Hi, we need an unmanned helicopter that fire crews and hill farmers can use to carry kit to places with no road. The first customers want machines in their hands next season, so build on what can be made or bought now. I count on ten a year. It has to lift 25 kg, hung under the rotor on the rack that they already own, which takes four M6 screws on a rectangle 105 mm fore and aft by 140 mm across. With that load it should stay up for an hour and keep a reserve, then be ready to go again in ten minutes, far from any mains.

A small crew handles it, so aim for 56 kg empty and 90 kg at take-off. With the main rotor's blades off it must fit a van space 3.5 m long, 1.25 m wide and 1.7 m high. Clearings are tight: keep the rotor circle within 4 m. The flight-control settings that we've licensed are tuned for 950 rpm at the main rotor, and our spares and service kit are 28 V. It lives outdoors and will land hard on rough ground. If something goes wrong, the operator must be able to cut the rotor's power by radio and still steer the machine down.

I'd like parts and labour to stay under 60,000 euros a machine. The maker is a small machine and sheet-metal shop with two fitters. They lay no glass or carbon laminates, and we have no money for injection moulds.

## Design

**1. What 25 kg for an hour asks for**

The pieces add up to an estimated 62.6 kg empty and 96 kg loaded, over the wish, so I work every load at 96 kg (942 N). With a 3.36 m rotor the air below it moves at √(942 / (2 × 1.225 × 8.87)) = 6.6 m/s, which takes 6.2 kW ideally and 10.3 kW at an assumed 60% efficiency. Tail rotor and losses bring it to about 12 kW.

Batteries for an hour at 12 kW would weigh about 60 kg at 0.2 kWh/kg, more than twice the payload. So it burns petrol, in a bought 18 kW two-stroke flat twin.

**2. How large a rotor**

A 4 m rotor would need only 5.2 kW ideally. But the boom would grow by 0.32 m to keep the tail rotor clear. It would be limper, and with the tail blades level the machine would be 3.7 m long, too long for the van. At 3.36 m the two circles miss each other by 120 mm.

Two blades on one teetering spindle need one flapping hinge. Three blades would need a hinge each. At 120 mm chord the mean lift coefficient is about 0.4, well short of stall.

**3. The engine low in the nose, the gearbox under the mast**

The engine balances the boom, so it lies ahead of the mast and 310 mm below the gearbox input. A 40 mm toothed belt bridges that drop. An engine in line with the gearbox would need no belt, but the bevels would have to do the whole 7:1, and it would take the front tank's room.

- Belt 28:56 and bevels 20:70 turn 6,650 rpm into 950.
- The engine's 26 N m becomes at most 181 N m at the mast, if the tail takes nothing; hover needs about 104.
- At the bevels' mean radius of 76 mm that is 2.4 kN, some 140 MPa at the tooth root. Case-hardened gears carry it: they bear about 430 there, and 1,500 on the flanks, which see some 730.
- The clutch is good for 60 N m. The freewheel in the upper pulley is good for 150 N m and sees 52.
- The 25 mm mast, 42CrMo4, sees 59 MPa in torsion before its keyseats. Their notches, the bolt hole at its top and bending have still to be added.

A turnbuckle in the belt's plane sets the tension and holds the centres, since the engine stands on rubber.

**4. Blades without laminates**

Moulded carbon is out, so the blades are routed from spruce. A steel bar of 8 × 6 mm in the nose and three flutes behind it bring the centre of gravity ahead of the pitch axis, against flutter. A glued lid closes the flutes, so the blade stays a tube in torsion.

Each blade has a mass moment of about 1.03 kg m, so it pulls 1.03 × 99.5² = 10.2 kN. Its path:

- Two 7075 plates glued to the root share it over about 9,700 mm²: 1 MPa.
- One 12 mm shoulder bolt in double shear: 45 MPa. One bolt a blade also suits the van.
- A thrust bearing in the grip, then an M10 screw in the spindle's end: 176 MPa.
- The spindle is 26 mm thick round its 10 mm teeter pin, which leaves 277 mm² and 37 MPa. At the journals' 17 mm it would be four times that.

All this is the pull alone. The head has no coning angle, so lift bends the blade roots and journals too. That and fatigue must be worked out before the blades are whirled.

**5. Steering that damps itself**

Direct control from the swashplate has fewer pieces, but leaves all damping to the autopilot. I use a Bell-Hiller head: a mixing lever on each pitch arm adds the flybar's motion to the swashplate's.

Two paddles milled from phenolic sheet, 60 mm in chord, reach 290 mm out on the flybar. By estimate it takes about half a second to follow the mast, against 0.03 s for the rotor alone. That lag is the damping.

Three 28 V servos on 25 mm horns give 200 N a rod steadily and 560 N at stall. I expect peaks near 400 N once a turn. The aft rod runs in a guide and keeps the fixed ring from turning.

**6. Driving the tail**

At full power the tail must push 181 / 2.087 = 87 N, about 2 kW. An electric tail motor would draw over 70 A at 28 V; the generator gives 400 W. So a shaft runs down the boom and carries 5.8 N m, against 12 N m in the smaller coupling.

The shaft is a 16 × 1 mm stainless tube on three bearings. Spans of about 460 mm whirl near 11,700 rpm. Without the middle bearing a 900 mm span would whirl near 3,050 rpm, right beside its running speed of 3,325.

**7. A boom stiffer than the rotor's beat**

The rotor turns at 15.8 Hz, and the boom must bend above that. A tapered boom, 157 to 60 mm, is three times as stiff at its root as a straight tube of the same weight and wall. It is two pressed half cones of 1.5 mm aluminium, welded. A 12 mm bulkhead joins it to two 3 mm side frames of 7075. Bent cross webs keep the frames from swaying.

The tail sleeve is steel, as trim weight to bring the centre of gravity under the mast.

**8. Hard landings**

I take three times the weight on both skids, or one and a half on one skid: 1,413 N. The centre of gravity lies about 650 mm behind the front leg's foot, and the rear foot 794 mm, so the rear leg takes 1,413 × 650 / 794 = 1,157 N. Over 442 mm from the clamp's middle to the skid that bends a 24 × 2.5 mm cross tube to 620 MPa. S355 would yield, so the cross tubes are tempered 42CrMo4, which holds to about 900. A stone under one foot can put all 1,413 N on that leg: 758 MPa. The skids are of the same steel: a stone under the middle of one bends it to 1,413 N × 794 mm / 4 over 554 mm³ = 506 MPa, if the legs don't stiffen its ends, and S355 yields at 355. Skids and cross tubes are bent soft, then hardened and tempered by a heat treater before they are welded: a 75 mm bend stretches the skid's outside by 13 / 75 = 17%, and the tempered steel is only sure of about 10%.

**9. Fuel on both sides of the mast**

All the fuel in one tank ahead of the mast would shift the balance by 8.6 kg × 316 mm / 87 kg = 31 mm as it empties. With a second tank behind the mast it is about 21 mm. The front one holds 8 litres and empties first; the rear one holds 3.6 and straddles the tail shaft. The 2.3 litres beside its tunnel are the reserve. A dry-break coupling at the payload hatch fills both.

**10. Payload, power and stopping**

The rack's 105 mm pitch is also that of a standard 120 mm fan. So two cross members hold the rack below and the gearbox's cooling fan above.

The radio stop and a switch on the bulkhead cut the engine's supply only: ignition, fuel pump and the gearbox's fan. The rotor runs on over its freewheel, and two batteries keep the servos alive.

**Making ten a year**

- Skins: ASA, vacuum formed over plugs and trimmed on the router. They replace laminates at low tooling cost.
- Frames, bulkhead, webs and shields: laser-cut, some bent. One frame pattern serves both sides.
- Rotor hub, grips, gearbox housings and levers: milled or turned aluminium, with many of the holes drilled in jigs.
- Tanks: rotationally moulded HDPE, with generous corners.
- Fan, shroud, air duct and scoop: sintered PA12, since their shapes would otherwise need moulds.
- Bought: engine, clutch, belt, bevel gears, bearings, servos and avionics.

**Assembly and service**

1. Lay out the starboard frame; add cross members and the finished gearbox.
2. Bring in engine, belt and strut from the open port side, and the silencer from below.
3. Fit webs and port frame, then air duct and landing gear.
4. Bolt on bulkhead and boom. Slide in the tail shaft from behind, then fit the tail gearbox.
5. Fit tanks, batteries and avionics. Many looms run outside the frames; the tail servo's lead runs inside the boom, in grommets away from the shaft.
6. Close shells and cowl; add swashplate, head, hood, blades and paddles.

With the tail gearbox off, the tail shaft draws out aft with its bearings: they measure 28 mm, the sleeve's bore 36. With the hood off and the cowl lifted, each shell comes away sideways.

**Check against the brief**

- 25 kg on the given rack: met by calculation, 18 kW against about 12 in hover.
- One hour with a reserve: to be tested. At an assumed 0.45 kg/kWh, 9.3 litres last about 75 minutes.
- Ready again in ten minutes: to be tested. It needs no mains: the generator gives 14 A, about 10 are drawn, and the rest charges the batteries.
- 56 kg empty, 90 kg at take-off: missed, at an estimated 62.6 and 96 kg. Metal and wood instead of carbon cost weight. Can your crew work with that? If not, more must change than a bought carbon boom and blades: ours weigh only about 5 kg together, and 6.6 kg must go. The landing gear's steel tubes, another 5 kg, would be next.
- Van space: met, at about 3.35 × 1.10 × 1.53 m with the tail blades level, 3.1 m long with them upright.
- Rotor circle: met, 3.36 m.
- 950 rpm and 28 V: met.
- Hard landings: the tubes hold by calculation, the whole gear is to be tested. On level ground the legs see 620 MPa, with a stone under one foot 758, and a stone under the middle of one skid brings it to 506, against about 900. The welds between these tempered tubes must first be proved on a sample.
- Power cut with steering: missed until stronger swash servos are in, since these give 200 N steadily and I expect the heat of 283. The circuits and freewheel are there; the descent is to be tested.
- Cost: not costed. Formed skins, spruce blades and the welded boom serve it. Quotes and shop hours must be added up against the 60,000 euros.
- No laminating, no injection moulds: met.
- Living outdoors: not yet. Parts such as the aft push rod, spindle and tail rotor shaft are bare 42CrMo4 and need a rustproof finish, then a rain test.
- Ten a year from next season: not shown. Delivery times, the two fitters' hours and the open tests must be planned first.

Weak spots:

- The boom's first bending is estimated at 18 to 23 Hz, close above the rotor. The engine may sway on its mounts at 13 to 18 Hz, which includes the rotor's 15.8. Both need a shake test. Harder rubber under the engine must then lift its sway clear of 15.8 Hz, yet keep it below the two blades' 31.7; more of the engine's shake will reach the frame. The boom bends in that range too, so the shake test must be repeated on the new rubber.
- Flutter is estimated above 1,550 rpm; the blades must be whirled before flight.
- Servo peaks exceed the steady rating and need measuring. A swing of 400 N each way heats a servo like a steady 283 N, and one that burns out takes the steering with it. The swash servos must give way to ones with a higher steady rating, sized from that measurement and probably heavier.
- The flybar's lag is only an estimate. It must be measured on a tethered machine before free flight, and the paddles resized if the autopilot doesn't suit it.

The model that follows doesn't have the new engine mounts, swash servos or rustproof finishes yet, and no machine goes to a customer without them. The weight waits only for your answer.

design.py (build123d, millimetres) builds the pieces and their assembly, and ends with product, the parts list, where each made piece names the folder of its shop programs. Its other words: bodies: what moves as one, the first standing still; joins: how the copies of a body hold; joints: a tree, each at 0 in the pose drawn; stops: copies that meet at the end of a range; loops: pins that close a linkage; couples: gears, screws, belts and cables; cables: drawn only; order: each copy with the way it comes from, and how far; show: about six seconds of the product at work; carries: the load of its use; yearly: how many are made in a year; spec: the ratings, loads, sizes and flows of such a product; drives: what moves each axis; tools: tool points with their payload; balances: it walks, flies, swims or balances; tolerances: datums, sizes and fits that matter, by piece. Part 1 of 6:

FILE: design.py
"""Unmanned helicopter: teetering two-blade rotor with a Bell-Hiller head, shaft-driven tail rotor, petrol engine."""
import math
from functools import cache

from build123d import *

# Sizes are the airframe's: x toward the tail, z up the mast from the floor. It stands nose up on its gear.
NOSE_UP = 2.5
DRIVE_Z, ENGINE_Z, HUB_Z, TAIL_X = 875, 565, 1370, 2087

# Landing gear, measured on the floor
SKID_D, SKID_WALL, SKID_X, SKID_Y = 26, 1.2, -288, 536
SKID_FLAT, SKID_TIP, SKID_RISE, TUBE_BEND_R = 1150, 80, 40, 75
ARCH_D, ARCH_WALL, ARCH_TOP, ARCH_Z, ARCH_LEAN, ARCH_SHORT = 24, 2.5, 300, 285, 24.5, 10
ARCH_X = (-501, 45)
SADDLE_L, SADDLE_W, SADDLE_H, CAP_H, CLAMP_GAP = 50, 20, 60, 17, 1
CLAMP_BOLT_X, SADDLE_BOLT_X, SADDLE_BOLT_Z = 18.5, 14, 50

SKIN, LAP_GAP, LAP, SEAM_GAP, GLUE_LINE, POD_END = 2, 0.2, 20, 0.2, 0.18, 322
RIVET_NUT_D = 6
HOOD_SEAM = [(-834, 565), (-690, 596), (-550, 655), (-432, 728), (-318, 844), (-260, 948)]
COWL_SKIRT = [(-208, 1010), (-192, 980), (-168, 958), (-130, 948), (-60, 948), (60, 948), (180, 948), (230, 950), (256, 958), (272, 970)]
HOOD_SCREW, HOOD_DRAW = (-461, 718), 23  # the hood comes off forward, so many degrees upward
NOSE_SCREW = (40, 589)  # y, z: one into each shell, with none on the seam between them
COWL_SCREWS = [(-163, 966), (-32, 958), (160, 958)]
COWL_END, COWL_TOP, COWL_HOLE, COLLAR_D, COLLAR_H = 276, 1096.7, 100, 132, 10
BELLY_Y, BELLY_DRAFT, BELLY_EDGE, BELLY_CORNER = 115, 3, 10, 22
BELLY_PROFILE = [(-700, 425), (-622, 378), (-570, 290), (-467, 290), (-396, 362), (-140, 372), (-45, 312), (112, 312), (32, 390), (-25, 400), (-190, 494), (-700, 494)]
BELLY_RIM = [(-680, 424), (-500, 412), (-340, 425), (-240, 445), (-165, 484)]
AIR_INLET = (-808, -720, 72)  # from x, to x, half width: cooling air, under the nose
BELLY_OUTLET = (-420, -170, 85)  # the same for warm air and exhaust
AIR_OUTLET = (520, 660, 85)  # from z, to z, half width, in the wall of the cutaway
PAYLOAD_HATCH = (-75, 130, 85)  # from x, to x, half width
POST_D, POST_L = 12, 127

# The pod's lines, nose to tail. Each row: crown (x, z); shoulder, flank, crease, bilge and chine (x, half width, z); keel (x, z); softness of the crease.
POD_ROWS = [
    ((-896, 512), (-896, 16, 510), (-896, 17, 506), (-896, 17, 502), (-896, 15, 495), (-896, 10, 488), (-896, 486), 10),
    ((-894, 560), (-886, 84, 554), (-883, 90, 540), (-882, 86, 524), (-886, 56, 486), (-888, 30, 460), (-891, 455), 10),
    ((-853, 635), (-838, 134, 626), (-832, 139, 612), (-827, 138, 596), (-832, 112, 500), (-842, 52, 428), (-846, 420), 15),
    ((-797, 728), (-775, 178, 708), (-769, 184, 696), (-763, 185, 682), (-760, 152, 505), (-770, 70, 410), (-770, 402), 15),
    ((-737, 797), (-710, 203, 774), (-703, 211, 766), (-697, 214, 757), (-685, 180, 505), (-690, 84, 396), (-690, 388), 15),
    ((-700, 830), (-676, 198, 808), (-668, 209, 797), (-660, 218, 782), (-615, 197, 502), (-620, 98, 386), (-620, 377), 15),
    ((-600, 905), (-580, 168, 886), (-565, 197, 820), (-560, 233, 745), (-505, 214, 502), (-500, 108, 384), (-500, 374), 15),
    ((-470, 970), (-460, 148, 953), (-450, 183, 850), (-450, 242, 720), (-370, 224, 510), (-340, 112, 402), (-340, 392), 20),
    ((-350, 1008), (-345, 138, 993), (-350, 172, 880), (-360, 243, 708), (-230, 226, 525), (-170, 120, 440), (-158, 428), 35),
    ((-270, 1023), (-268, 134, 1008), (-280, 168, 900), (-290, 240, 712), (-178, 226, 585), (-137, 186, 510), (-120, 495), 45),
    ((-215, 1027), (-212, 132, 1013), (-220, 167, 915), (-238, 234, 728), (-175, 226, 652), (-142, 208, 622), (-124, 612), 45),
    ((-180, 1060), (-170, 124, 1050), (-165, 166, 925), (-190, 224, 752), (-150, 217, 710), (-120, 200, 700), (-106, 688), 45),
    ((-150, 1094), (-138, 118, 1087), (-110, 167, 930), (-130, 210, 782), (-97, 199, 760), (-68, 183, 745), (-60, 731), 45),
    ((-90, 1097), (-85, 124, 1089), (-40, 166, 935), (-45, 190, 815), (-15, 178, 786), (0, 164, 759), (0, 748), 45),
    ((100, 1096), (100, 128, 1088), (90, 157, 940), (90, 162, 865), (100, 158, 805), (100, 148, 768), (100, 758), 45),
    ((172, 1093), (163, 126, 1086), (165, 148, 935), (165, 149, 865), (165, 147, 810), (165, 140, 771), (165, 761), 45),
    ((205, 1015), (198, 128, 1006), (205, 141, 925), (205, 142, 865), (205, 140, 812), (205, 135, 772), (205, 762), 45),
    ((250, 992), (248, 127, 984), (250, 133, 920), (250, 134, 865), (250, 133, 814), (250, 128, 772), (250, 763), 45),
    ((322, 976), (322, 116, 968), (322, 120, 915), (322, 120, 865), (322, 120, 815), (322, 116, 772), (322, 764), 45),
]
SHOULDER_SOFT, CHINE_SOFT = 30, 25

FRAME_Y, FRAME_T, BAR, BAR_HOLE_Y, BULKHEAD_T = 104, 3, 16, 70, 12
BULKHEAD_BARS = [(POD_END - BAR / 2, DRIVE_Z + z) for z in (-73, 73)]
BLOWER_W, BLOWER_H, BLOWER_BOLT = 120, 25, 52.5  # a standard 120 mm fan blows outside air over the gearbox
PAYLOAD_BARS = [(-BLOWER_BOLT, 787), (BLOWER_BOLT, 787)]
REAR_TANK_BARS = [(165, 787), (275, 787)]
STRUT_BAR, STRUT_BAR_H, STRUT_BAR_BOLT, BELLY_BAR = (-153, 418), 30, 8, (-155, 393)
FRONT_TANK_BARS = [(-382, 727), (-250, 727)]
ENGINE_BARS = [(-380, 470), (-240, 470)]
TRAY_BARS = [(-660, 680), (-520, 680)]
BARS = BULKHEAD_BARS + PAYLOAD_BARS + REAR_TANK_BARS + FRONT_TANK_BARS + ENGINE_BARS + TRAY_BARS + [BELLY_BAR]
FRAME_OUTLINE = [(322, 778), (322, 958), (110, 958), (80, 922), (-250, 922), (-480, 750), (-673, 695), (-673, 665), (-555, 430), (-542, 301), (-482, 301), (-405, 374),
                 (-138, 383), (-40, 324), (66, 324), (62, 348), (24, 380), (-28, 390), (-186, 480), (-146, 505), (-146, 660), (-118, 727), (-62, 766), (0, 778)]
FRAME_WINDOWS = [[(105, 815), (135, 815), (135, 880), (105, 880)], [(-86, 794), (86, 794), (86, 872), (-86, 872)],
                 [(-240, 752), (-142, 752), (-104, 795), (-104, 895), (-240, 895)], [(-432, 752), (-266, 752), (-266, 878)],
                 [(-448, 492), (-248, 492), (-248, 656), (-448, 656)], [(-222, 500), (-174, 535), (-174, 700), (-222, 700)],
                 [(-628, 654), (-540, 475), (-476, 475), (-476, 654)]]
REGULATOR_AT, PUMP_AT, UNIT_BOLTS = (-300, 688), (-170, 730), 60  # the regulator inside the port frame; the pump outside the starboard one, away from the engine
SWITCH_Y, SWITCH_POCKET_D, SWITCH_SEAT = 90, 20, 6  # engine stop to port, master switch to starboard, each let into the bulkhead from inside
WEB_T, WEB_FLANGE, WEB_BOLT, CLINCH_D = 1.5, 28, 19, 5.4  # channels between the side frames, which keep them from swaying
FRAME_WEB, LEG_WEB = (190, 155, 55), (130, 80, 45)  # length, opening, pitch of the screws
WEBS = [("Frame web", (-462, ENGINE_Z), 90), ("Frame web", (-158, 614), -90), ("Leg web", (-72, 380), 210)]  # the middle screw, and the way that the flanges point
DUCT_BOLTS, DUCT_FLANGE_T = [(x, y) for x in (-70, 70) for y in (-82, 82)], 3
DUCT_L, DUCT_LAP, DUCT_WALL, DUCT_JOINT = 145, 12, 1.6, (138, 118, 40)
MOUNT_D, MOUNT_H, MOUNT_STUD = 25, 20, 8
STRUT_X, STRUT_Z, STRUT_L, STRUT_BALL = -165.5, 412, 78, 9  # a turnbuckle in the belt's plane pulls the engine down: it sets the tension and holds the centres
ENGINE_ARM_W, ENGINE_ARM_T, ENGINE_SOLE = 40, 16, ENGINE_BARS[0][1] + BAR / 2 + MOUNT_H
SHIELD_X, SHIELD_Y, SHIELD_T = (-452, -178), 86, 1
CRADLE_X, CRADLE_Y, CRADLE_H, TAILPIPE_X, TAILPIPE_HOLE = (-32, 62), 48, 84, 95, 38  # a shield under each end of the silencer

# Engine, clutch and belt
ENGINE_X, CRANKCASE_L, CRANKCASE_W, CRANK_D = -310, 150, 110, 20
CYLINDER_OFFSET, FIN_W, EXHAUST_Y, EXHAUST_BOLT, THROTTLE_Z, THROTTLE_SERVO_Y = 8, 92, 82, 24, 80, -34
FAN_X, FAN_D, FAN_W, FAN_BLADES, SHROUD_BOLT = -130, 160, 24, 9, 42
BELT_X, BELT_W, BELT_PITCH, BELT_CORD, PULLEY_W, PULLEY_BORE = -167, 40, 8, 0.686, 42, 46.94  # HTD 8M
ENGINE_TEETH, INPUT_TEETH, GROOVE_D, GROOVE_DEPTH, GROOVE_FLANK, TOOTH_TIP_R = 28, 56, 5.3, 3.6, 10, 0.9
ENGINE_PULLEY_R, INPUT_PULLEY_R = (round(n * BELT_PITCH / math.tau - BELT_CORD, 2) for n in (ENGINE_TEETH, INPUT_TEETH))

# Main gearbox, measured from the crossing of its shafts
MAIN_MODULE, PINION_TEETH, CROWN_TEETH, MAIN_FACE = 2.5, 20, 70, 24
INPUT_D, INPUT_FROM, INPUT_TO, INPUT_BEARING_X, PINION_TOE, PINION_KEY_X = 20, -187.5, 169, 100, 66, -83
CASE_X, CASE_TOP, CASE_BOTTOM, PAN_D, PAN_WALL, PAN_FLOOR, TROUGH_W, CARTRIDGE_D, CARTRIDGE_BOLT = 104, 47, -39, 182, 5, 13, 72, 58, 26
CASE_BOLTS, CASE_DOWELS = [(x, z) for x in (-62, 62) for z in (18, 37)], [(x, 27.5) for x in (-62, 62)]
CASE_FINS, CASE_FIN_T, CASE_FIN_H, CASE_FIN_TO, DRAIN_X = 7, 3, 12, 56, 78
BEARING_ROOM, CROWN_SHIM = 2, 0.5  # shims set the pinion and the crown wheel; behind the other input bearing, which floats, the room takes a wave washer
SEAL_AT = INPUT_BEARING_X + 14 + BEARING_ROOM + 3 - CASE_X
COVER_T, COVER_BOLT_R, TOWER_D, TOWER_BOLT_R, TOWER_FLANGE, TOWER_TOP = 8, 98, 55, 35, 8, 210
CROWN_HUB, CROWN_HOLE_R = (26, 60), 49  # the speed sensor counts six holes in the wheel's web
FILLER_AT, PICKUP_AT = (0, 72), (43, -25)
O_RING_CORD, O_RING_GROOVE, O_RING_DEPTH, O_RING_AT = 1.5, 2, 1.15, 3  # on each spigot, squeezed 23%
MAST_D, MAST_FOOT, MAST_TOP, MAST_KEY_Z, MAST_BOLT_Z, MAST_BOLT_D = 25, 901.5, 1348, 918, 1333, 8
MAST_COLLAR_D, MAST_COLLAR_H, MAST_SLEEVE_D, MAST_SLEEVE_H = 40, 31, 36, 28

SWASH_Z, SWASH_R, SWASH_DROP, SWASH_TILT = 1188, 35, 20, 4
SERVO_Z, SERVO_HORN, SERVO_W, SERVO_L, SERVO_EAR_Y = 1005, 25, 33, 64, 26
SERVO_THROW = 48  # for -3 to 13 degrees of collective with 8 of cyclic; the autopilot mixes the three and keeps the tilt within 15, so none goes that far alone
SERVO_BOLTS = [(x, z) for x in (-9, 9) for z in (21, -53)]
SERVO_FOOT_BOLTS = [(-15, 41), (6, 41)]
BALL_D, BALL_REACH, LINK_REACH, ROD_D, ROD_START, ROD_THREAD = 7, 5, 17, 4, 8, 14
PUSH_ROD, PITCH_ROD, FLYBAR_ROD = 163, 188, 172  # ball to ball
AFT_ROD_D, GUIDE_Z, GUIDE_T, GUIDE_SEAT, GUIDE_BOLT, GUIDE_SPOT_FACE = 6, 1062, 12, 30, 13, 21.8  # the aft rod runs in a guide, and keeps the fixed ring from turning
SHOULDER_L, LEVER_PLAY, PIVOT_D, MIXER_PIVOT_D, HORN_T = 6, 0.1, 4, 6, 6
LEVER_T = SHOULDER_L - 2 * LEVER_PLAY
SPIGOT_RING, HOUSING_RING, BALL_SEAT_RING = (39, 44, -15.9), (53.2, 48.6, -8), (36, 32.4, 4)  # spiral retaining rings: groove diameter, free edge, the groove's lower wall
SPIRAL_RING_T, SPIRAL_GROOVE = 0.8, 0.9
WASHOUT_Z, WASHOUT_H, WASHOUT_LINK, WASHOUT_ROD, GUIDE_PIN = 1240, 16, (31, -3), (-30, 12), 12.2

# Rotor head
STEM_W, STEM_FOOT, HUB_D, HUB_L, DAMPER_D, DAMPER_SEAT, SPINDLE_D = 34, 1298, 42, 64, 32, 12, 17
STEM_BLOCK_W, STEM_BLOCK_Z, EAR_Y, EAR_H, PINCH_Y, SLIT_W, SLIT_H = 40.5, 1322, 25, 16, 19, 1.5, 23
SPINDLE_BOSS_D, SPINDLE_BOSS_L, SPINDLE_CONE, HUB_BORE = 26, 16, 19.5, 30
TEETER_PIN, TEETER_PIN_L, TEETER_PAD = 10, 50, (24, 57, 18)  # the pin is fast in the spindle, and rocks in a bush in each flank of the hub
GRIP_FROM, GRIP_COLLAR, GRIP_FORK, GRIP_SLOT, GRIP_TO, BLADE_BOLT = 44, 68, 95, 112, 180, 161
GRIP_D, GRIP_COLLAR_D, GRIP_FLAT, FORK_H, FORK_GAP = 38, 44, 20, 45, 31
GRIP_BEARING_W, OUTER_BEARING, THRUST_BEARING, SPINDLE_END, SPINDLE_WASHER_T = 10, 89, 100, 109, 5
ARM_BOLTS, ARM_T, MIXER_Y, MIXER_IN, MIXER_OUT = (57, 64.5), 10, 50, 12, 50  # lever and link stay 30 degrees short of dead centre
FLYBAR_Z, FLYBAR_D, FLYBAR_L, FLYBAR_BALL, SEESAW_W, SEESAW_L, CHEEK_W = 1424, 6, 200, 80, 18, 74, 16
CAGE_W, CAGE_L, CAGE_SIDE, CAGE_BAR, CAGE_T, CAGE_BALL = 76, 92, 6, 8, 9, 24
PADDLE_FROM, PADDLE_TO, PADDLE_W, BALL_SPACER = 73, 160, 12, 5
PADDLE_BOLT, PADDLE_T = PADDLE_TO - 8, 9.9
PADDLE = (131, 166, 190, 290, 60, PADDLE_W, PADDLE_T, (166, 190, 13), 0, 1)  # in the order of MAIN_BLADE
ROTOR_R, BLADE_FROM, BLADE_NECK, BLADE_FULL, CHORD, ROOT_W, ROOT_T, TIP_SWEEP = 1680, 139, 200, 320, 120, 44, 22, 60
BLADE_TAPER, BLADE_BOLT_D, BLADE_BUSH_D = (BLADE_FULL, 560, 27.5), 12, 16  # the section thins from, to, and its thickness inboard
MAIN_BLADE = (BLADE_FROM, BLADE_NECK, BLADE_FULL, ROTOR_R, CHORD, ROOT_W, ROOT_T, BLADE_TAPER, TIP_SWEEP, 1.2)  # the last: trailing edge
CUFF_TO, CUFF_W, CUFF_T, CUFF_SCREWS, SLEEVE_NUT_D, COUNTERSINK_D = 300, 34, 4.3, (34, 64, 94, 124), 7, 11.2  # the screws are measured from the blade bolt
# A steel bar in the nose and three flutes behind it bring the centre of gravity ahead of the pitch axis, which keeps the blade from flutter
NOSE_WEIGHT, NOSE_WEIGHT_AT = (1190, 8, 6), (1015, 22.6, 2.3)
FLUTE_X, FLUTES = (590, 1600), [(-15, 4, 5), (-36.5, -17.5, 4), (-58, -39, 2.1)]  # from y, to y, half height
LID_X, LID_Y, LID_Z, LID_R = (575, 1615), (-63, 10), -1.3, 8
PITCH_AXIS, SECTION_T = 0.27, 0.12  # shares of the chord: NACA 0012

TEETER, SEESAW_TILT = 3, 20
FLYBAR_PITCH, GRIP_PITCH, MIXER_TILT, HORN_TILT = 11.7, (2.7, 11.3), (-33, 20.1), (-0.1, 5.1, -4.6)

# Its wall, the thick bulkhead and the closed rear bay of the side frames keep its first bending mode above the rotor's speed.
BOOM_X, BOOM_L, BOOM_ROOT_D, BOOM_TIP_D, BOOM_WALL, BOND = POD_END + BULKHEAD_T, 1644, 157, 60, 1.5, 0.1
BOOM_BOLT_R, BOOM_PILOT = 64, 100
CARRIER_X, CARRIER_W, CARRIER_HUB, CARRIER_BORE, CABLE_BUSH_D = (640, 1090, 1540), 12, 9, 28.1, 8
SHAFT_D, SHAFT_WALL, SHAFT_FROM, SHAFT_TO, SHAFT_PLUG_L = 16, 1, 173, 1992, 25
FRONT_COUPLING, REAR_COUPLING = (40, 50, 20, 16, 5), (30, 36, 16, 10, 4)  # outside, length, both bores, clamp screw
CLAMP_TURN = 27  # brings the rear coupling's screw under the sleeve's window

# Tail, measured from the crossing of its shafts
SLEEVE_D, SLEEVE_FROM, SLEEVE_TO, SLEEVE_WINDOW_X, SPIGOT_D, SPIGOT_FROM, SPIGOT_BOLT_X = 50, -185, -47, -83, 40, -66, -55
SLEEVE_BORE, LEAD_GROOVE_W, TAIL_BEARING_X = 36, 5, -63  # the drive shaft draws out aft through the sleeve, with its bearings and coupling
TAIL_CASE_D, TAIL_CASE_W, TAIL_ROOM_D, TAIL_BOLT_R, TAIL_BEARING_Y, TAIL_GEAR_BACK = 60, 48, 46, 26.5, 28, 29
TAIL_MODULE, TAIL_GEAR_TEETH, TAIL_PINION_TEETH, TAIL_FACE, TAIL_SHAFT_D = 1.5, 24, 16, 7, 10
TAIL_GEAR_PIN, TAIL_PINION_PIN, TAIL_INPUT_FROM, TAIL_KEY_X = 19.5, 23, -89, -82
TAIL_HUB_Y, SLIDER_Y, YOKE_Y, TAIL_HORN = 128, 74, 92, 20
TAIL_HUB_BOLT_D, TAIL_HUB_SEATS, TAIL_HUB_SEAT_D = 4, 16.5, 12
TAIL_GRIP_D, TAIL_GRIP_FROM, TAIL_OUTER_BEARING, TAIL_GRIP_SLOT, TAIL_GRIP_TO, TAIL_GRIP_FLATS, TAIL_BLADE_BOLT = 26, 11, 23, 41, 62, 24.5, 54
TAIL_R, TAIL_BLADE_FROM, TAIL_BLADE_NECK, TAIL_BLADE_FULL, TAIL_CHORD, TAIL_ROOT_W, TAIL_ROOT_T = 287, 43, 66, 95, 44, 22, 8
TAIL_CUFF_TO, TAIL_CUFF_W, TAIL_CUFF_T, TAIL_BOLT_D, TAIL_FORK_GAP, TAIL_WASHER_T = 76, 18, 1.5, 5, 11.4, 2.5
TAIL_BLADE = (TAIL_BLADE_FROM, TAIL_BLADE_NECK, TAIL_BLADE_FULL, TAIL_R, TAIL_CHORD, TAIL_ROOT_W, TAIL_ROOT_T, (TAIL_CUFF_TO, 105, 12), 0, 1)
TAIL_TURN, TAIL_PITCH = -4, 6
TAIL_LINK = 38
CRANK_X, CRANK_TAIL, CRANK_W, CRANK_PIVOT_D, CRANK_PIVOT_L, CRANK_FORK, CRANK_PRONG, CRANK_WEB = -48, 40, 12, 6, 10, 35.5, 6, (10, 17)
PITCH_RING_D, DOG_D, DOG_DEPTH = 34, 4, 3  # the bellcrank's fork holds the pitch ring by two opposite dogs
TAIL_SERVO_AT, TAIL_SERVO_HORN, TAIL_SERVO_THROW, SHELF_T, SHELF_BOSS = (-101, 42), 8, 36, 4, 10  # for -10 to 22 degrees of pitch
SHELF_BOLTS = [(-39, -8), (-39, -17)]
SMALL_SERVO_BOLTS = [(x, y) for x in (-14, 34) for y in (-5, 5)]

# Fuel and electrics
FRONT_TANK, REAR_TANK = (194, 204, 225), (168, 204, 168)  # 8 and 3.6 litres
DRIP_L, DRIP_W, DRIP_LIP, DRIP_GUARD, DRIP_DRAIN, TANK_PAD = 198, 207, 14, 212, (88, 82), 4
TANK_WALL, TANK_R, TUNNEL_W, TUNNEL_H, NECK_D, NECK_H, NECK_X, NECK_BORE = 3, 14, 72, 118, 44, 12, -40, 24
TEE_SPAN, TEE_STEM, TEE_DROP, CLUNK_D, CLUNK_L = 22, 16, 20, 12, 22  # the rear tank straddles the tail shaft, so each of its legs has a pickup
TANK_FLOOR = TANK_WALL + 0.15  # the rear tank's floor as it comes from the mould
CLUNK_AT = [(-CLUNK_L / 2, hand * (REAR_TANK[1] + TUNNEL_W) / 4, TANK_FLOOR + CLUNK_D / 2) for hand in (-1, 1)]
FUEL_VALVE_AT, VENT_VALVE_AT, VALVE_H, PANEL_T = (116, 58), (92, 72), 36, 2
BATTERY, BATTERY_Y, STRAP_W, STRAP_T, STRAP_Y = (150, 60, 62), 92, 20, 1, 52
TRAY_X, TRAY_L, TRAY_W, TRAY_T = -590, 220, 200, 2
BOARD_L, BOARD_W, BOARD_T, BOARD_Y, STANDOFF_H = 128, 90, 1.6, -50, 10
BOARD_BOLTS = [(x, y) for x in (-59, 59) for y in (-40, 40)]
OUTLET_X = [4 + 13.5 * k for k in range(5)]
SOCKETS = {"generator": (-50, -8), "port battery": (-50, 8), "starboard battery": (-50, 24), "master switch": (-14, -10), "stop switch": (51, 38), "radio stop": (42, 38), "starter": (51, 28), "autopilot": (42, 0),
           **{f"{name} servo": (x, -17) for x, name in zip(OUTLET_X, ("aft swash", "starboard swash", "port swash", "tail", "throttle"))},
           "fuel pump": (OUTLET_X[0], 19), "gearbox fan": (OUTLET_X[1], 19), "engine control": (OUTLET_X[2], 17), "rotor speed": (42, 17), "front tank level": (50, 17), "rear tank level": (58, 17)}

# Standard parts. Screws in metal are set with thread lock, which also seals the threads that go through the gearbox cover. The small pins are m6 in H7 holes.
PRESS = 0.01  # of a small bearing's outer ring in aluminium
CASE_PRESS, TEETER_PRESS, BUSH_PRESS = 0.035, 0.02, 0.03  # the mast's bearings stay tight to 80 C, and have C3 play for it
LEAD_IN = 1  # at the mouth of a bore that takes a seal, a bearing or a bush
BUSH_D = {4: 5.5, 6: 8, 10: 12}  # ISO 3547 wrapped bushes: the housing's bore
SHAFT_CIRCLIP = {12: (11.5, 1, 1.8, 3.3)}  # DIN 471: groove diameter, thickness, width, lugs
BORE_CIRCLIP = {12: (12.5, 1, 1.7, 3.4), 22: (23, 1, 2.5, 4.2), 24: (25.2, 1.2, 2.6, 4.4)}  # DIN 472
SLIP = 0.02  # the play of a seat that is set with retaining compound
LOCK_WASHER_T, SEALING_RING_T = 2.5, 1
PITCH = {3: 0.5, 4: 0.7, 5: 0.8, 6: 1, 8: 1.25, 10: 1.5, 12: 1.75}
TAP_DRILL = {3: 2.5, 4: 3.3, 5: 4.2, 6: 5, 8: 6.8, 10: 8.5}
CLEAR = {3: 3.4, 4: 4.5, 5: 5.5, 6: 6.6, 8: 9, 10: 11}
CAP_HEAD = {3: (5.5, 2.5), 4: (7, 3), 5: (8.5, 4), 6: (10, 5), 8: (13, 6), 10: (16, 8), 12: (18, 10)}  # ISO 4762: head, key
BUTTON_HEAD = {3: (5.7, 1.65, 2), 4: (7.6, 2.2, 2.5), 6: (10.5, 3.3, 4), 10: (17.5, 5.5, 6)}  # ISO 7380: head, height, key
THIN_NUT = {4: (7, 2), 6: (10, 3.2), 10: (16, 5)}  # ISO 4035: flats, height
SHOULDER_SCREW = {4: (3, 5, 7), 5: (4, 8, 9), 6: (5, 9.5, 10), 8: (6, 11, 13), 12: (10, 16, 18)}  # ISO 7379: thread, its length, head
LOCK_NUT = {3: (5.5, 2.4, 4), 4: (7, 3.2, 5), 6: (10, 5.2, 7), 10: (16, 8.4, 11.4)}  # ISO 10511: flats, hexagon, height
WASHER = {3: (3.2, 7, 0.5), 4: (4.3, 9, 0.8), 5: (5.3, 10, 1), 6: (6.4, 12, 1.6), 10: (10.5, 20, 2)}  # ISO 7089

X, Y, Z = Vector(1, 0, 0), Vector(0, 1, 0), Vector(0, 0, 1)
ON_BASE = (Align.CENTER, Align.CENTER, Align.MIN)


def aim(at, way, across=None):
    """The place at a point whose z runs along way."""
    return Plane(origin=at, x_dir=across, z_dir=way).location


def circle_of(r, count, z=0, start=0):
    return [(r * math.cos(a), r * math.sin(a), z) for a in (math.radians(start + 360 * k / count) for k in range(count))]


def outline(points, r=0, plane=Plane.XY):
    """A polygon with its corners rounded."""
    with BuildSketch(plane) as sketch:
        with BuildLine():
            Polyline(*points, close=True)
        make_face()
        if r:
            fillet(sketch.vertices(), r)
    return sketch.sketch


def lathe_section(points, edge=0.3):
    """Half the section of a turned piece from (diameter, z) corners, counter-clockwise, its square outer corners chamfered."""
    corners, out = [Vector(d / 2, z) for d, z in points], []
    for before, here, after in zip(corners[-1:] + corners, corners, corners[1:] + corners[:1]):
        a, b = here - before, after - here
        square = a.normalized().cross(b.normalized()).Z > 0.99 and here.X > 0 and edge and min(a.length, b.length) > 2.4 * edge
        out += [here - a.normalized() * edge, here + b.normalized() * edge] if square else [here]
    return outline(out, plane=Plane.XZ)


def o_ring_groove(bore, z):
    revolve(rectangle((bore / 2 - O_RING_DEPTH, bore / 2), (z - O_RING_GROOVE / 2, z + O_RING_GROOVE / 2), 0, Plane.XZ), Axis.Z, mode=Mode.SUBTRACT)


def lever_outline(ends, width, plane=Plane.XY):
    """Arms with round ends from the origin to each of the ends."""
    with BuildSketch(plane) as sketch:
        with BuildLine():
            Polyline(ends[0], (0, 0), ends[1])
            offset(amount=width / 2)
        make_face()
        knee = min(sketch.vertices(), key=lambda v: (Vector(v) - (Vector(ends[0]).normalized() + Vector(ends[1]).normalized()).normalized() * width / 2).length)
        fillet(knee, 6.5)
    return sketch.sketch


def holes(d, depth, spots, way=-Z):
    with Locations(*[aim(spot, way) for spot in spots]):
        Cylinder(d / 2, depth, align=ON_BASE, mode=Mode.SUBTRACT)


def tapped(d, depth, spots, way=-Z):
    """Blind threads, drilled three pitches deeper."""
    drilled, r = depth + 3 * PITCH[d], TAP_DRILL[d] / 2
    holes(d, depth, spots, way)
    holes(2 * r, drilled, spots, way)
    with Locations(*[aim(Vector(spot) + way * drilled, way) for spot in spots]):
        Cone(r, 0, r * math.tan(math.radians(20)), align=ON_BASE, mode=Mode.SUBTRACT)


def lead_ins(d, spots, way=-Z, length=LEAD_IN, angle=30):
    """Cones at the mouths of bores."""
    with Locations(*[aim(spot, way) for spot in spots]):
        Cone(d / 2 + length * math.tan(math.radians(angle)), d / 2, length, align=ON_BASE, mode=Mode.SUBTRACT)


def circlip_groove(bore, spot, way):
    d, thickness, *_ = BORE_CIRCLIP[bore]
    holes(d, thickness + 0.1, [spot], way)


def bosses(d, length, spots, way=Z):
    with Locations(*[aim(spot, way) for spot in spots]):
        Cylinder(d / 2, length, align=ON_BASE)


def block(xs, ys, zs, mode=Mode.ADD):
    with Locations((sum(xs) / 2, sum(ys) / 2, sum(zs) / 2)):
        Box(*(abs(b - a) for a, b in (xs, ys, zs)), mode=mode)


def rectangle(us, vs, r=0, plane=Plane.XY):
    return outline([(us[0], vs[0]), (us[1], vs[0]), (us[1], vs[1]), (us[0], vs[1])], r, plane)


def slot(length, width, plane):
    with BuildSketch(plane) as sketch:
        SlotOverall(length, width)
    return sketch.sketch


def side(y):
    """The plane of the side view (x, z) at y."""
    return Plane.XZ.offset(-y)


def bent_sheet(section, thickness, span, plane=Plane.YZ):
    """A strip bent at one thickness along the corners of its middle line, over a span across the plane."""
    with BuildSketch(plane.offset(span[0])) as sketch:
        with BuildLine():
            FilletPolyline(*section, radius=1.5 * thickness)
        trace(line_width=thickness)
    extrude(sketch.sketch, span[1] - span[0], plane.z_dir)


def channel(width, thickness, left, right):
    """The middle line of a channel that stands on z = 0, by its outer sizes."""
    half, floor = (width - thickness) / 2, thickness / 2
    return [(-half, left), (-half, floor), (half, floor), (half, right)]


# ---------------------------------------------------------------- skin
def faired(points, steps, closed=False):
    """Points on the smooth curve that a batten takes inside the given ones."""
    p = [points[-1], *points, *points[:2]] if closed else [points[0] * 2 - points[1], *points, points[-1] * 2 - points[-2]]
    out = [(a * (1 - t) ** 3 + b * (3 * t**3 - 6 * t * t + 4) + c * (3 * t + 3 * t * t - 3 * t**3 + 1) + d * t**3) / 6
           for a, b, c, d in zip(p, p[1:], p[2:], p[3:]) for t in (k / steps for k in range(steps))]
    return out if closed else [*out, points[-1]]


@cache
def pod_lines():
    """The pod's sections as points, and the outward direction at each."""
    rings = []
    for crown, *side, keel, soft in POD_ROWS:
        key = [Vector(crown[0], 0, crown[1]), *map(Vector, side), Vector(keel[0], 0, keel[1])]
        half = [key[0]]
        for k, blend in enumerate((SHOULDER_SOFT, 0, soft, 0, CHINE_SOFT), 1):
            near = [key[k] + (key[n] - key[k]) * min(blend / (key[n] - key[k]).length, 0.5) for n in (k - 1, k + 1)]
            half += [near[0], key[k], near[1]] if blend else [key[k]]
        rings.append(faired([*half, key[-1], *(Vector(p.X, -p.Y, p.Z) for p in half[:0:-1])], 2, closed=True))
    grid = list(zip(*(faired(line, 3) for line in zip(*rings))))
    last, count = len(grid) - 1, len(grid[0])
    outward = [[(grid[min(i + 1, last)][j] - grid[max(i - 1, 0)][j]).cross(grid[i][(j + 1) % count] - grid[i][j - 1]).normalized() for j in range(count)] for i in range(last + 1)]
    outward[0] = [Vector(-1, 0, 0)] * count
    outward[-1] = [Vector(0, n.Y, n.Z) / (1 - n.X**2) for n in outward[-1]]
    return grid, outward


def lofted_pod(growth):
    sections = [Wire([Edge.make_spline([p + n * growth(p) for p, n in zip(ring, ways)], periodic=True, parameters=list(range(len(ring) + 1)))]) for ring, ways in zip(*pod_lines())]
    return Solid.make_loft(sections)


@cache
def pod(out=0.0):
    """The pod with its cowl as one solid, grown by out."""
    return lofted_pod(lambda point: out)


def on_pod(start, way):
    """The point where a line from outside meets the pod, and the outward direction there."""
    point, normal = min(pod().find_intersection_points(Axis(start, way)), key=lambda hit: (hit[0] - Vector(start)).length)
    return point, normal * -math.copysign(1, normal.dot(way))


def seam_zone(seam, corners, inset, ends=None, first=1):
    """The side view of a panel: its seam, moved in by inset (the first point by a share of it), which runs straight on over the crown and is closed above it."""
    line = Edge.make_spline([Vector(p) for p in seam], ends)
    points = [Vector(p) + Z.cross(line.tangent_at(Vector(p))) * inset * (1 if k else first) for k, p in enumerate(seam)]
    with BuildSketch(Plane.XZ) as sketch:
        with BuildLine():
            Spline(*points, tangents=ends)
            Polyline(points[-1], points[-1] + line % 1 * 300, *corners(points[0]), points[0])
        make_face()
        if inset > 0:
            fillet(sketch.vertices().sort_by_distance(points[0])[0], 15)  # an inside corner of the shell
    return sketch.sketch


def hood_zone(inset=0):  # across the nose the seam rises along the draw
    return seam_zone(HOOD_SEAM, lambda start: [(-950, HUB_Z), start - X.rotate(Axis.Z, -HOOD_DRAW) * 120], inset, [X.rotate(Axis.Z, 10), Y.rotate(Axis.Z, -HOOD_DRAW)])


def cowl_zone(inset=0):
    return seam_zone(COWL_SKIRT, lambda start: [(start.X, HUB_Z)], inset, first=0.5)  # a shell slides out under the lifted cowl


def cowl_screw_spots(hand):
    return [on_pod((x, hand * 400, z), Y * -hand) for x, z in COWL_SCREWS]


def hood_screw_spot(hand):
    return on_pod((HOOD_SCREW[0], hand * 400, HOOD_SCREW[1]), Y * -hand)[0]


def nose_screw_spot(hand):
    return on_pod((-1000, hand * NOSE_SCREW[0], NOSE_SCREW[1]), X)


def rivet_nut_spots(hand):
    return [*cowl_screw_spots(hand), nose_screw_spot(hand)]


def keel_screw_spot(hand):
    return on_pod((REAR_TANK_BARS[1][0], hand * BAR_HOLE_Y, 0), Z)[0]


def belly_screw_spot(hand):
    return min((hit[0] for hit in belly_form().find_intersection_points(Axis((BELLY_BAR[0], -BAR_HOLE_Y, 0), Z))), key=lambda p: p.Z) + Y * ((1 + hand) * BAR_HOLE_Y)


def shell_notches():
    """Openings along the keel, each as its side view and its half width."""
    return [(outline(BELLY_PROFILE, BELLY_CORNER, Plane.XZ).faces()[0].outer_wire().offset_2d(6.3), BELLY_Y + SEAM_GAP),
            (rectangle(AIR_INLET[:2], (370, 470), 0, Plane.XZ).wire(), AIR_INLET[2]),
            (rectangle((-170, -90), AIR_OUTLET[:2], 0, Plane.XZ).wire(), AIR_OUTLET[2]),
            (rectangle(PAYLOAD_HATCH[:2], (700, 790), 0, Plane.XZ).wire(), PAYLOAD_HATCH[2])]


def make_nose_hood():
    with BuildPart() as hood:
        add(pod(LAP_GAP + SKIN))
        extrude(hood_zone(), 300, both=True, mode=Mode.INTERSECT)
        add(pod(LAP_GAP), mode=Mode.SUBTRACT)
        holes(CLEAR[4], 600, [(HOOD_SCREW[0], -300, HOOD_SCREW[1])], Y)
        with Locations(*[aim(*nose_screw_spot(hand)) for hand in (-1, 1)]):
            Cylinder(CLEAR[4] / 2, 6 * SKIN, mode=Mode.SUBTRACT)
    return hood.part


def make_mast_cowl():
    with BuildPart() as cowl:
        add(pod(LAP_GAP + SKIN))
        extrude(cowl_zone(), 300, both=True, mode=Mode.INTERSECT)
        add(pod(LAP_GAP), mode=Mode.SUBTRACT)
        block((COWL_END, POD_END), (-300, 300), (0, HUB_Z), Mode.SUBTRACT)
        holes(COWL_HOLE, 40, [(0, 0, COWL_TOP + 10)])
        with Locations(*[aim(*spot) for hand in (-1, 1) for spot in cowl_screw_spots(hand)]):
            Cylinder(CLEAR[4] / 2, 6 * SKIN, mode=Mode.SUBTRACT)
    return cowl.part


@cache
def make_port_shell():
    with BuildPart() as shell:
        add(pod())
        block((-950, POD_END - SEAM_GAP), (-300, -GLUE_LINE / 2), (0, HUB_Z), Mode.INTERSECT)
        add(pod(-SKIN), mode=Mode.SUBTRACT)
        extrude(hood_zone(LAP), 300, both=True, mode=Mode.SUBTRACT)
        extrude(cowl_zone(LAP), 300, both=True, mode=Mode.SUBTRACT)
        for rim, half in shell_notches():
            extrude(Face(rim), half, both=True, mode=Mode.SUBTRACT)
        holes(CLEAR[4], 100, [(HOOD_SCREW[0], -300, HOOD_SCREW[1])], Y)
        holes(CLEAR[6], 20, [keel_screw_spot(-1) - Z * 10], Z)
        with Locations(*[aim(*spot) for spot in rivet_nut_spots(-1)]):
            Cylinder(RIVET_NUT_D / 2, 6 * SKIN, mode=Mode.SUBTRACT)
    return shell.part


def make_starboard_shell():
    with BuildPart() as shell:
        mirror(make_port_shell(), Plane.XZ)
    return shell.part


def belly_form(inset=0):
    """The port half of the belly as a drafted solid, reaching a little past the middle."""
    with BuildPart() as form:
        profile = outline(BELLY_PROFILE, BELLY_CORNER, side(inset - BELLY_Y)).faces()[0]
        profile = Face(profile.outer_wire().offset_2d(-inset)) if inset else profile
        extrude(profile if profile.normal_at().Y > 0 else -profile, BELLY_Y + 8, taper=-BELLY_DRAFT)
        fillet(form.faces().sort_by(Axis.Y)[0].edges(), BELLY_EDGE - inset)
    return form.part


def belly_zone():
    return outline([(BELLY_RIM[0][0], 200), (200, 200), (200, BELLY_RIM[-1][1]), *BELLY_RIM[::-1]], 0, Plane.XZ)


def arch_centres():
    """Where the two cross tubes pass under the airframe."""
    return [Vector(x, 0, ARCH_Z).rotate(Axis.Y, -NOSE_UP) for x in ARCH_X]


def belly_notches():
    feet = [(rectangle((c.X - SADDLE_L / 2 - 1, c.X + SADDLE_L / 2 + 1), (c.Z, c.Z + 42), 0, Plane.XZ).wire(), FRAME_Y + 1) for c in arch_centres()]
    return [*feet, (rectangle(BELLY_OUTLET[:2], (310, 390), 0, Plane.XZ).wire(), BELLY_OUTLET[2]),
            (rectangle((STRUT_X - 20, STRUT_X + 16), (450, 505), 0, Plane.XZ).wire(), ENGINE_ARM_W / 2)]


@cache
def make_port_belly_fairing():
    with BuildPart() as belly:
        add(belly_form())
        add(belly_form(SKIN), mode=Mode.SUBTRACT)
        block((-950, 200), (-GLUE_LINE / 2, 50), (0, HUB_Z), Mode.SUBTRACT)
        extrude(belly_zone(), 300, both=True, mode=Mode.INTERSECT)
        for rim, half in belly_notches():
            extrude(Face(rim), half, both=True, mode=Mode.SUBTRACT)
        holes(CLEAR[6], 20, [belly_screw_spot(-1) - Z * 10], Z)
    return belly.part


def make_starboard_belly_fairing():
    with BuildPart() as belly:
        mirror(make_port_belly_fairing(), Plane.XZ)
    return belly.part


def make_cowl_collar():
    spigot, hollow, opening = COWL_HOLE - 0.3, COWL_HOLE - 6, MAST_COLLAR_D + 3
    with BuildPart() as collar:
        revolve(lathe_section([(hollow, -6), (spigot, -6), (spigot, 0), (COLLAR_D, 0), (COLLAR_D, COLLAR_H), (opening, COLLAR_H), (opening, COLLAR_H - 4), (hollow, COLLAR_H - 4)], 1), Axis.Z)
        holes(23, COLLAR_H, circle_of(SWASH_R, 3, COLLAR_H))  # for the push rods
    return collar.part


def make_shell_post():
    with BuildPart() as post:
        Cylinder(POST_D / 2, POST_L, align=ON_BASE)
        tapped(6, 15, [(0, 0, 0)], Z)
        tapped(4, 12, [(0, 0, POST_L)])
    return post.part


# ---------------------------------------------------------------- landing gear
def bent_tube(corners, d, wall):
    with BuildPart() as tube:
        with BuildLine() as path:
            FilletPolyline(*corners, radius=TUBE_BEND_R)
        with BuildSketch(Plane(corners[0], z_dir=corners[1] - corners[0])):
            Circle(d / 2)
            Circle(d / 2 - wall, mode=Mode.SUBTRACT)
        sweep(path=path.wire())
    return tube.part


def skid_corners():
    tip = X * (SKID_FLAT / 2) + X.rotate(Axis.Y, -SKID_RISE) * SKID_TIP
    return [Vector(-tip.X, 0, tip.Z), X * (-SKID_FLAT / 2), X * (SKID_FLAT / 2), tip]


def arch_corners(short=0):
    drop = ARCH_Z - SKID_D / 2
    x = -drop * math.tan(math.radians(ARCH_LEAN))
    knee, foot = Y * (ARCH_TOP / 2), Vector(x, SKID_Y, -drop)
    foot -= (foot - knee).normalized() * short
    return [Vector(foot.X, -foot.Y, foot.Z), -knee, knee, foot]


def make_skid():
    return bent_tube(skid_corners(), SKID_D, SKID_WALL)


def make_cross_tube():
    with BuildPart() as tube:
        add(bent_tube(arch_corners(ARCH_SHORT), ARCH_D, ARCH_WALL))
        holes(SKID_D, 100, [foot - X * 50 for foot in arch_corners()[::3]], X)  # notched to the skids
    return tube.part


def make_skid_plug():
    r, stem = SKID_D / 2 - 0.5, SKID_D / 2 - SKID_WALL - 0.1
    with BuildPart() as plug:
        with BuildSketch(Plane.XZ) as section:
            Polygon((0, -16), (stem - 1, -16), (stem, -15), (stem, 0), (r, 0), (r, 12), (0, 12), align=None)
            fillet(section.vertices().group_by(Axis.Y)[-1].sort_by(Axis.X)[-1], 9)
        revolve(axis=Axis.Z)
    return plug.part


def make_gear_saddle():
    with BuildPart() as saddle:
        extrude(rectangle((-SADDLE_L / 2, SADDLE_L / 2), (CLAMP_GAP / 2, SADDLE_H), 2, Plane.XZ), SADDLE_W / 2, both=True)
        holes(ARCH_D, SADDLE_W, [(0, -SADDLE_W / 2, 0)], Y)
        holes(6, SADDLE_W, [(x, -SADDLE_W / 2, SADDLE_BOLT_Z) for x in (-SADDLE_BOLT_X, SADDLE_BOLT_X)], Y)
        tapped(5, 11, [(x, 0, CLAMP_GAP / 2) for x in (-CLAMP_BOLT_X, CLAMP_BOLT_X)], Z)
    return saddle.part


def make_gear_cap():
    spots = [(x, 0, -CAP_H) for x in (-CLAMP_BOLT_X, CLAMP_BOLT_X)]
    with BuildPart() as cap:
        extrude(rectangle((-SADDLE_L / 2, SADDLE_L / 2), (-CAP_H, -CLAMP_GAP / 2), 1, Plane.XZ), SADDLE_W / 2, both=True)
        holes(ARCH_D, SADDLE_W, [(0, -SADDLE_W / 2, 0)], Y)
        holes(CLEAR[5], CAP_H, spots, Z)
        holes(9.5, 6, spots, Z)
    return cap.part


# ---------------------------------------------------------------- frame
def saddle_bolts():
    return [(c.X + x, c.Z + SADDLE_BOLT_Z) for c in arch_centres() for x in (-SADDLE_BOLT_X, SADDLE_BOLT_X)]


def gearbox_bolts():
    return [(x, DRIVE_Z + z) for x, z in CASE_BOLTS]


def gearbox_dowels():
    return [(x, DRIVE_Z + z) for x, z in CASE_DOWELS]


def strut_bar_bolts():
    return [(STRUT_BAR[0], STRUT_BAR[1] + z) for z in (-STRUT_BAR_BOLT, STRUT_BAR_BOLT)]


def unit_bolts(at):
    return [(at[0] + x, at[1]) for x in (-UNIT_BOLTS / 2, UNIT_BOLTS / 2)]


def web_place(at, turn):
    return Pos(at[0], 0, at[1]) * Rot(0, turn, 0) * Pos(0, 0, -WEB_BOLT)


def web_bolts(piece, at, turn):
    pitch = (LEG_WEB if piece == "Leg web" else FRAME_WEB)[2]
    return [(p.X, p.Z) for p in ((web_place(at, turn) * Pos(x, 0, WEB_BOLT)).position for x in (-pitch, 0, pitch))]


def make_side_frame():
    with BuildPart() as frame:
        extrude(outline(FRAME_OUTLINE, 8), FRAME_T, Z)
        for window in FRAME_WINDOWS:
            extrude(outline(window, 10), FRAME_T, Z, mode=Mode.SUBTRACT)
        holes(CLEAR[6], FRAME_T, [*BARS, *saddle_bolts(), *gearbox_bolts(), *strut_bar_bolts(), HOOD_SCREW], Z)
        holes(CLEAR[4], FRAME_T, [*unit_bolts(REGULATOR_AT), *unit_bolts(PUMP_AT), *(at for web in WEBS for at in web_bolts(*web))], Z)
        holes(4, FRAME_T, gearbox_dowels(), Z)
    return frame.part


def make_cross_member():
    with BuildPart() as bar:
        Box(BAR, 2 * FRAME_Y, BAR)
        for hand in (-1, 1):
            tapped(6, 15, [(0, hand * FRAME_Y, 0)], Y * -hand)
        holes(6, BAR, [(0, y, BAR / 2) for y in (-BAR_HOLE_Y, BAR_HOLE_Y)])
    return bar.part


def make_payload_member():
    with BuildPart() as bar:
        add(make_cross_member())
        holes(4, BAR, [(0, y, BAR / 2) for y in (-BLOWER_BOLT, BLOWER_BOLT)])
    return bar.part


def make_strut_member():
    with BuildPart() as bar:
        Box(BAR, 2 * FRAME_Y, STRUT_BAR_H)
        for hand in (-1, 1):
            tapped(6, 15, [(0, hand * FRAME_Y, z) for z in (-STRUT_BAR_BOLT, STRUT_BAR_BOLT)], Y * -hand)
        holes(6, BAR, [(-BAR / 2, 0, STRUT_Z - STRUT_BAR[1])], X)
    return bar.part


def engine_arm_bolts(z):
    return [(x - ENGINE_X, 0, z) for x, _ in ENGINE_BARS]


def make_engine_arm():
    """Lies under both of the engine's feet, and reaches aft to the belt strut; z = 0 is the sole."""
    (front, *_), (rear, *_) = engine_arm_bolts(0)
    end = STRUT_X - STRUT_BALL / 2 - ENGINE_X
    half = [(front - 11, 11), (rear - 15, ENGINE_ARM_W / 2), (rear + 15, ENGINE_ARM_W / 2), (end, 11)]
    with BuildPart() as arm:
        extrude(outline([(x, -y) for x, y in half] + half[::-1], 4), ENGINE_ARM_T, -Z)
        holes(CLEAR[8], ENGINE_ARM_T, engine_arm_bolts(0))
        holes(14, 8, engine_arm_bolts(-ENGINE_ARM_T), Z)
        tapped(6, 18, [(end, 0, -ENGINE_ARM_T / 2)], -X)
    return arm.part


def web_section():
    return channel(2 * FRAME_Y, WEB_T, WEB_FLANGE, WEB_FLANGE)


def cross_web(length, opening, pitch, nuts=()):
    with BuildPart() as web:
        bent_sheet(web_section(), WEB_T, (-length / 2, length / 2))
        holes(opening, WEB_T, [(0, 0)], Z)
        holes(CLINCH_D, 2 * FRAME_Y, [(x, -FRAME_Y, WEB_BOLT) for x in (-pitch, 0, pitch)], Y)
        if nuts:
            holes(CLINCH_D, WEB_T, nuts, Z)
    return web.part


def make_frame_web():
    return cross_web(*FRAME_WEB, DUCT_BOLTS)


def make_leg_web():
    return cross_web(*LEG_WEB)


def switch_spots(z=0):
    return [(y, 0, z) for y in (-SWITCH_Y, SWITCH_Y)]


def bulkhead_holes():
    return [*circle_of(BOOM_BOLT_R, 6), *switch_spots(), *[(y, z - DRIVE_Z, 0) for y in (-BAR_HOLE_Y, BAR_HOLE_Y) for _, z in BULKHEAD_BARS]]


def make_rear_bulkhead():
    """Drawn flat about the boom's axis: x to starboard, y up."""
    with BuildPart() as plate:
        with BuildSketch():
            with BuildLine():
                Spline(*[(p.Y, p.Z - DRIVE_Z) for p in pod_lines()[0][-1]], periodic=True)
            make_face()
            Circle(BOOM_PILOT / 2, mode=Mode.SUBTRACT)
        extrude(amount=BULKHEAD_T)
        holes(CLEAR[6], BULKHEAD_T, bulkhead_holes(), Z)
        holes(SWITCH_POCKET_D, SWITCH_SEAT, switch_spots(), Z)
    return plate.part


def heat_shield_bolts(z):
    return [(x, y, z) for x, _ in ENGINE_BARS for y in (-BAR_HOLE_Y, BAR_HOLE_Y)]


def make_heat_shield():  # between the silencer and the mounts, fan and belt above it
    with BuildPart() as shield:
        extrude(rectangle(SHIELD_X, (-SHIELD_Y, SHIELD_Y), 10), SHIELD_T, Z)
        for hand in (-1, 1):
            extrude(rectangle((ENGINE_X - 44, ENGINE_X + 44), (hand * (EXHAUST_Y - 20), hand * 2 * EXHAUST_Y), 8), SHIELD_T, Z, mode=Mode.SUBTRACT)
        holes(CLEAR[6], SHIELD_T, heat_shield_bolts(0), Z)
    return shield.part


def cradle_section():
    brim = CRADLE_H - SHIELD_T / 2
    return [(-SHIELD_Y, brim), *channel(2 * CRADLE_Y, SHIELD_T, brim, brim), (SHIELD_Y, brim)]


def make_silencer_shield():  # keeps the silencer's heat off the belly
    with BuildPart() as shield:
        bent_sheet(cradle_section(), SHIELD_T, CRADLE_X)
        holes(TAILPIPE_HOLE, SHIELD_T, [(ENGINE_X + TAILPIPE_X - ENGINE_BARS[1][0], 0)], Z)
        holes(CLEAR[6], SHIELD_T, [(0, y, CRADLE_H) for y in (-BAR_HOLE_Y, BAR_HOLE_Y)])
    return shield.part


def drip_sections():
    """Across the airframe and along it: the middle line, and the span between the corner reliefs."""
    return [(channel(DRIP_W, SHIELD_T, DRIP_LIP, DRIP_LIP), (4 - DRIP_L / 2, DRIP_L / 2 - 4)), (channel(DRIP_L, SHIELD_T, DRIP_LIP, DRIP_GUARD), (4 - DRIP_W / 2, DRIP_W / 2 - 4))]


def drip_bolts(z):
    reach = (FRONT_TANK_BARS[1][0] - FRONT_TANK_BARS[0][0]) / 2
    return [(x, y, z) for x in (-reach, reach) for y in (-BAR_HOLE_Y, BAR_HOLE_Y)]

def make_drip_tray():  # parts the front tank from the engine, and its tall wall from the pulley; the corners are closed with sealant
    with BuildPart() as tray:
        for (section, span), plane in zip(drip_sections(), (Plane.YZ, Plane.XZ)):
            bent_sheet(section, SHIELD_T, span, plane)
        holes(CLEAR[6], SHIELD_T, drip_bolts(0), Z)
        holes(6, SHIELD_T, [DRIP_DRAIN], Z)
    return tray.part


def make_fuel_panel():  # holds the fuelling valve and the vent over the hatch
    x, leg, rim = REAR_TANK_BARS[0][0], BAR_HOLE_Y - 7, BAR_HOLE_Y + 14
    with BuildPart() as panel:
        extrude(outline([(102, -rim), (x + 8, -rim), (x + 8, -leg), (130, -leg), (130, leg), (x + 8, leg), (x + 8, rim), (80, rim), (80, 56), (102, 30)], 4), PANEL_T, -Z)
        holes(CLEAR[6], PANEL_T, [(x, -BAR_HOLE_Y), (x, BAR_HOLE_Y)])
        holes(CLEAR[10], PANEL_T, [FUEL_VALVE_AT, VENT_VALVE_AT])
    return panel.part


def make_avionics_tray():
    with BuildPart() as tray:
        with BuildSketch():
            RectangleRounded(TRAY_L, TRAY_W, 12)
            with Locations((0, BOARD_Y)):
                RectangleRounded(BOARD_L - 30, BOARD_W - 25, 10, mode=Mode.SUBTRACT)
        extrude(amount=TRAY_T)
        holes(CLEAR[6], TRAY_T, [(x - TRAY_X, y) for x, _ in TRAY_BARS for y in (-BAR_HOLE_Y, BAR_HOLE_Y)], Z)
        holes(CLEAR[3], TRAY_T, [(x, y + BOARD_Y) for x, y in BOARD_BOLTS], Z)
    return tray.part


def make_power_board():
    with BuildPart() as board:
        Box(BOARD_L, BOARD_W, BOARD_T, align=ON_BASE)
        holes(3.2, BOARD_T, BOARD_BOLTS, Z)
    return board.part


def tank_form(size, tunnel, inset=0):
    length, width, height = size
    w, top, gap, roof = width / 2 - inset, height - inset, TUNNEL_W / 2 + inset, TUNNEL_H + inset
    arch = [(-gap, inset), (-gap, roof), (gap, roof), (gap, inset)] if tunnel else []
    with BuildPart() as form:
        with BuildSketch(Plane.YZ) as section:
            Polygon((-w, inset), *arch, (w, inset), (w, top), (-w, top), align=None)
            fillet([v for v in section.vertices() if abs(v.Y - roof) > 1], TANK_R + 2 - inset)
            if tunnel:
                fillet([v for v in section.vertices() if abs(v.Y - roof) < 1], TANK_R + inset)
        extrude(amount=length / 2 - inset, both=True)
        fillet(form.edges().group_by(Axis.X)[0] + form.edges().group_by(Axis.X)[-1], TANK_R - inset)
        bosses(NECK_D - 2 * inset, NECK_H, [(NECK_X, 0, top)])
        neck = lambda z: [e for e in form.edges().filter_by(GeomType.CIRCLE) if (e.arc_center - Vector(NECK_X, 0, z)).length < 0.1]
        fillet(neck(top + NECK_H), 6 - inset)
        fillet(neck(top), 3 + inset)
    return form.part


def tank(size, tunnel):
    with BuildPart() as shell:
        add(tank_form(size, tunnel))
        add(tank_form(size, tunnel, TANK_WALL), mode=Mode.SUBTRACT)
        holes(NECK_BORE, NECK_H, [(NECK_X, 0, size[2] + NECK_H)])
    return shell.part


def make_front_tank():
    return tank(FRONT_TANK, False)


def make_rear_tank():
    return tank(REAR_TANK, True)


# ---------------------------------------------------------------- cooling and belt drive
def make_cooling_fan():
    with BuildPart() as fan:
        Cylinder(36, FAN_W, align=ON_BASE)
        with Locations(*[Rot(0, 0, 360 * k / FAN_BLADES) * Pos(FAN_D / 4 + 17, 0, FAN_W / 2) * Rot(-45, 0, 0) for k in range(FAN_BLADES)]):
            Box(FAN_D / 2 - 30, 29, 3)
        Cylinder(FAN_D / 2, FAN_W, align=ON_BASE, mode=Mode.INTERSECT)
        revolve(rectangle((18, 32), (0, FAN_W - 4), 0, Plane.XZ), Axis.Z, mode=Mode.SUBTRACT)
        with BuildSketch():
            Circle(CRANK_D / 2 + 0.1)
            Rectangle(17.2, 2 * CRANK_D, mode=Mode.INTERSECT)  # on the crankshaft's two flats
        extrude(amount=FAN_W, mode=Mode.SUBTRACT)
    return fan.part
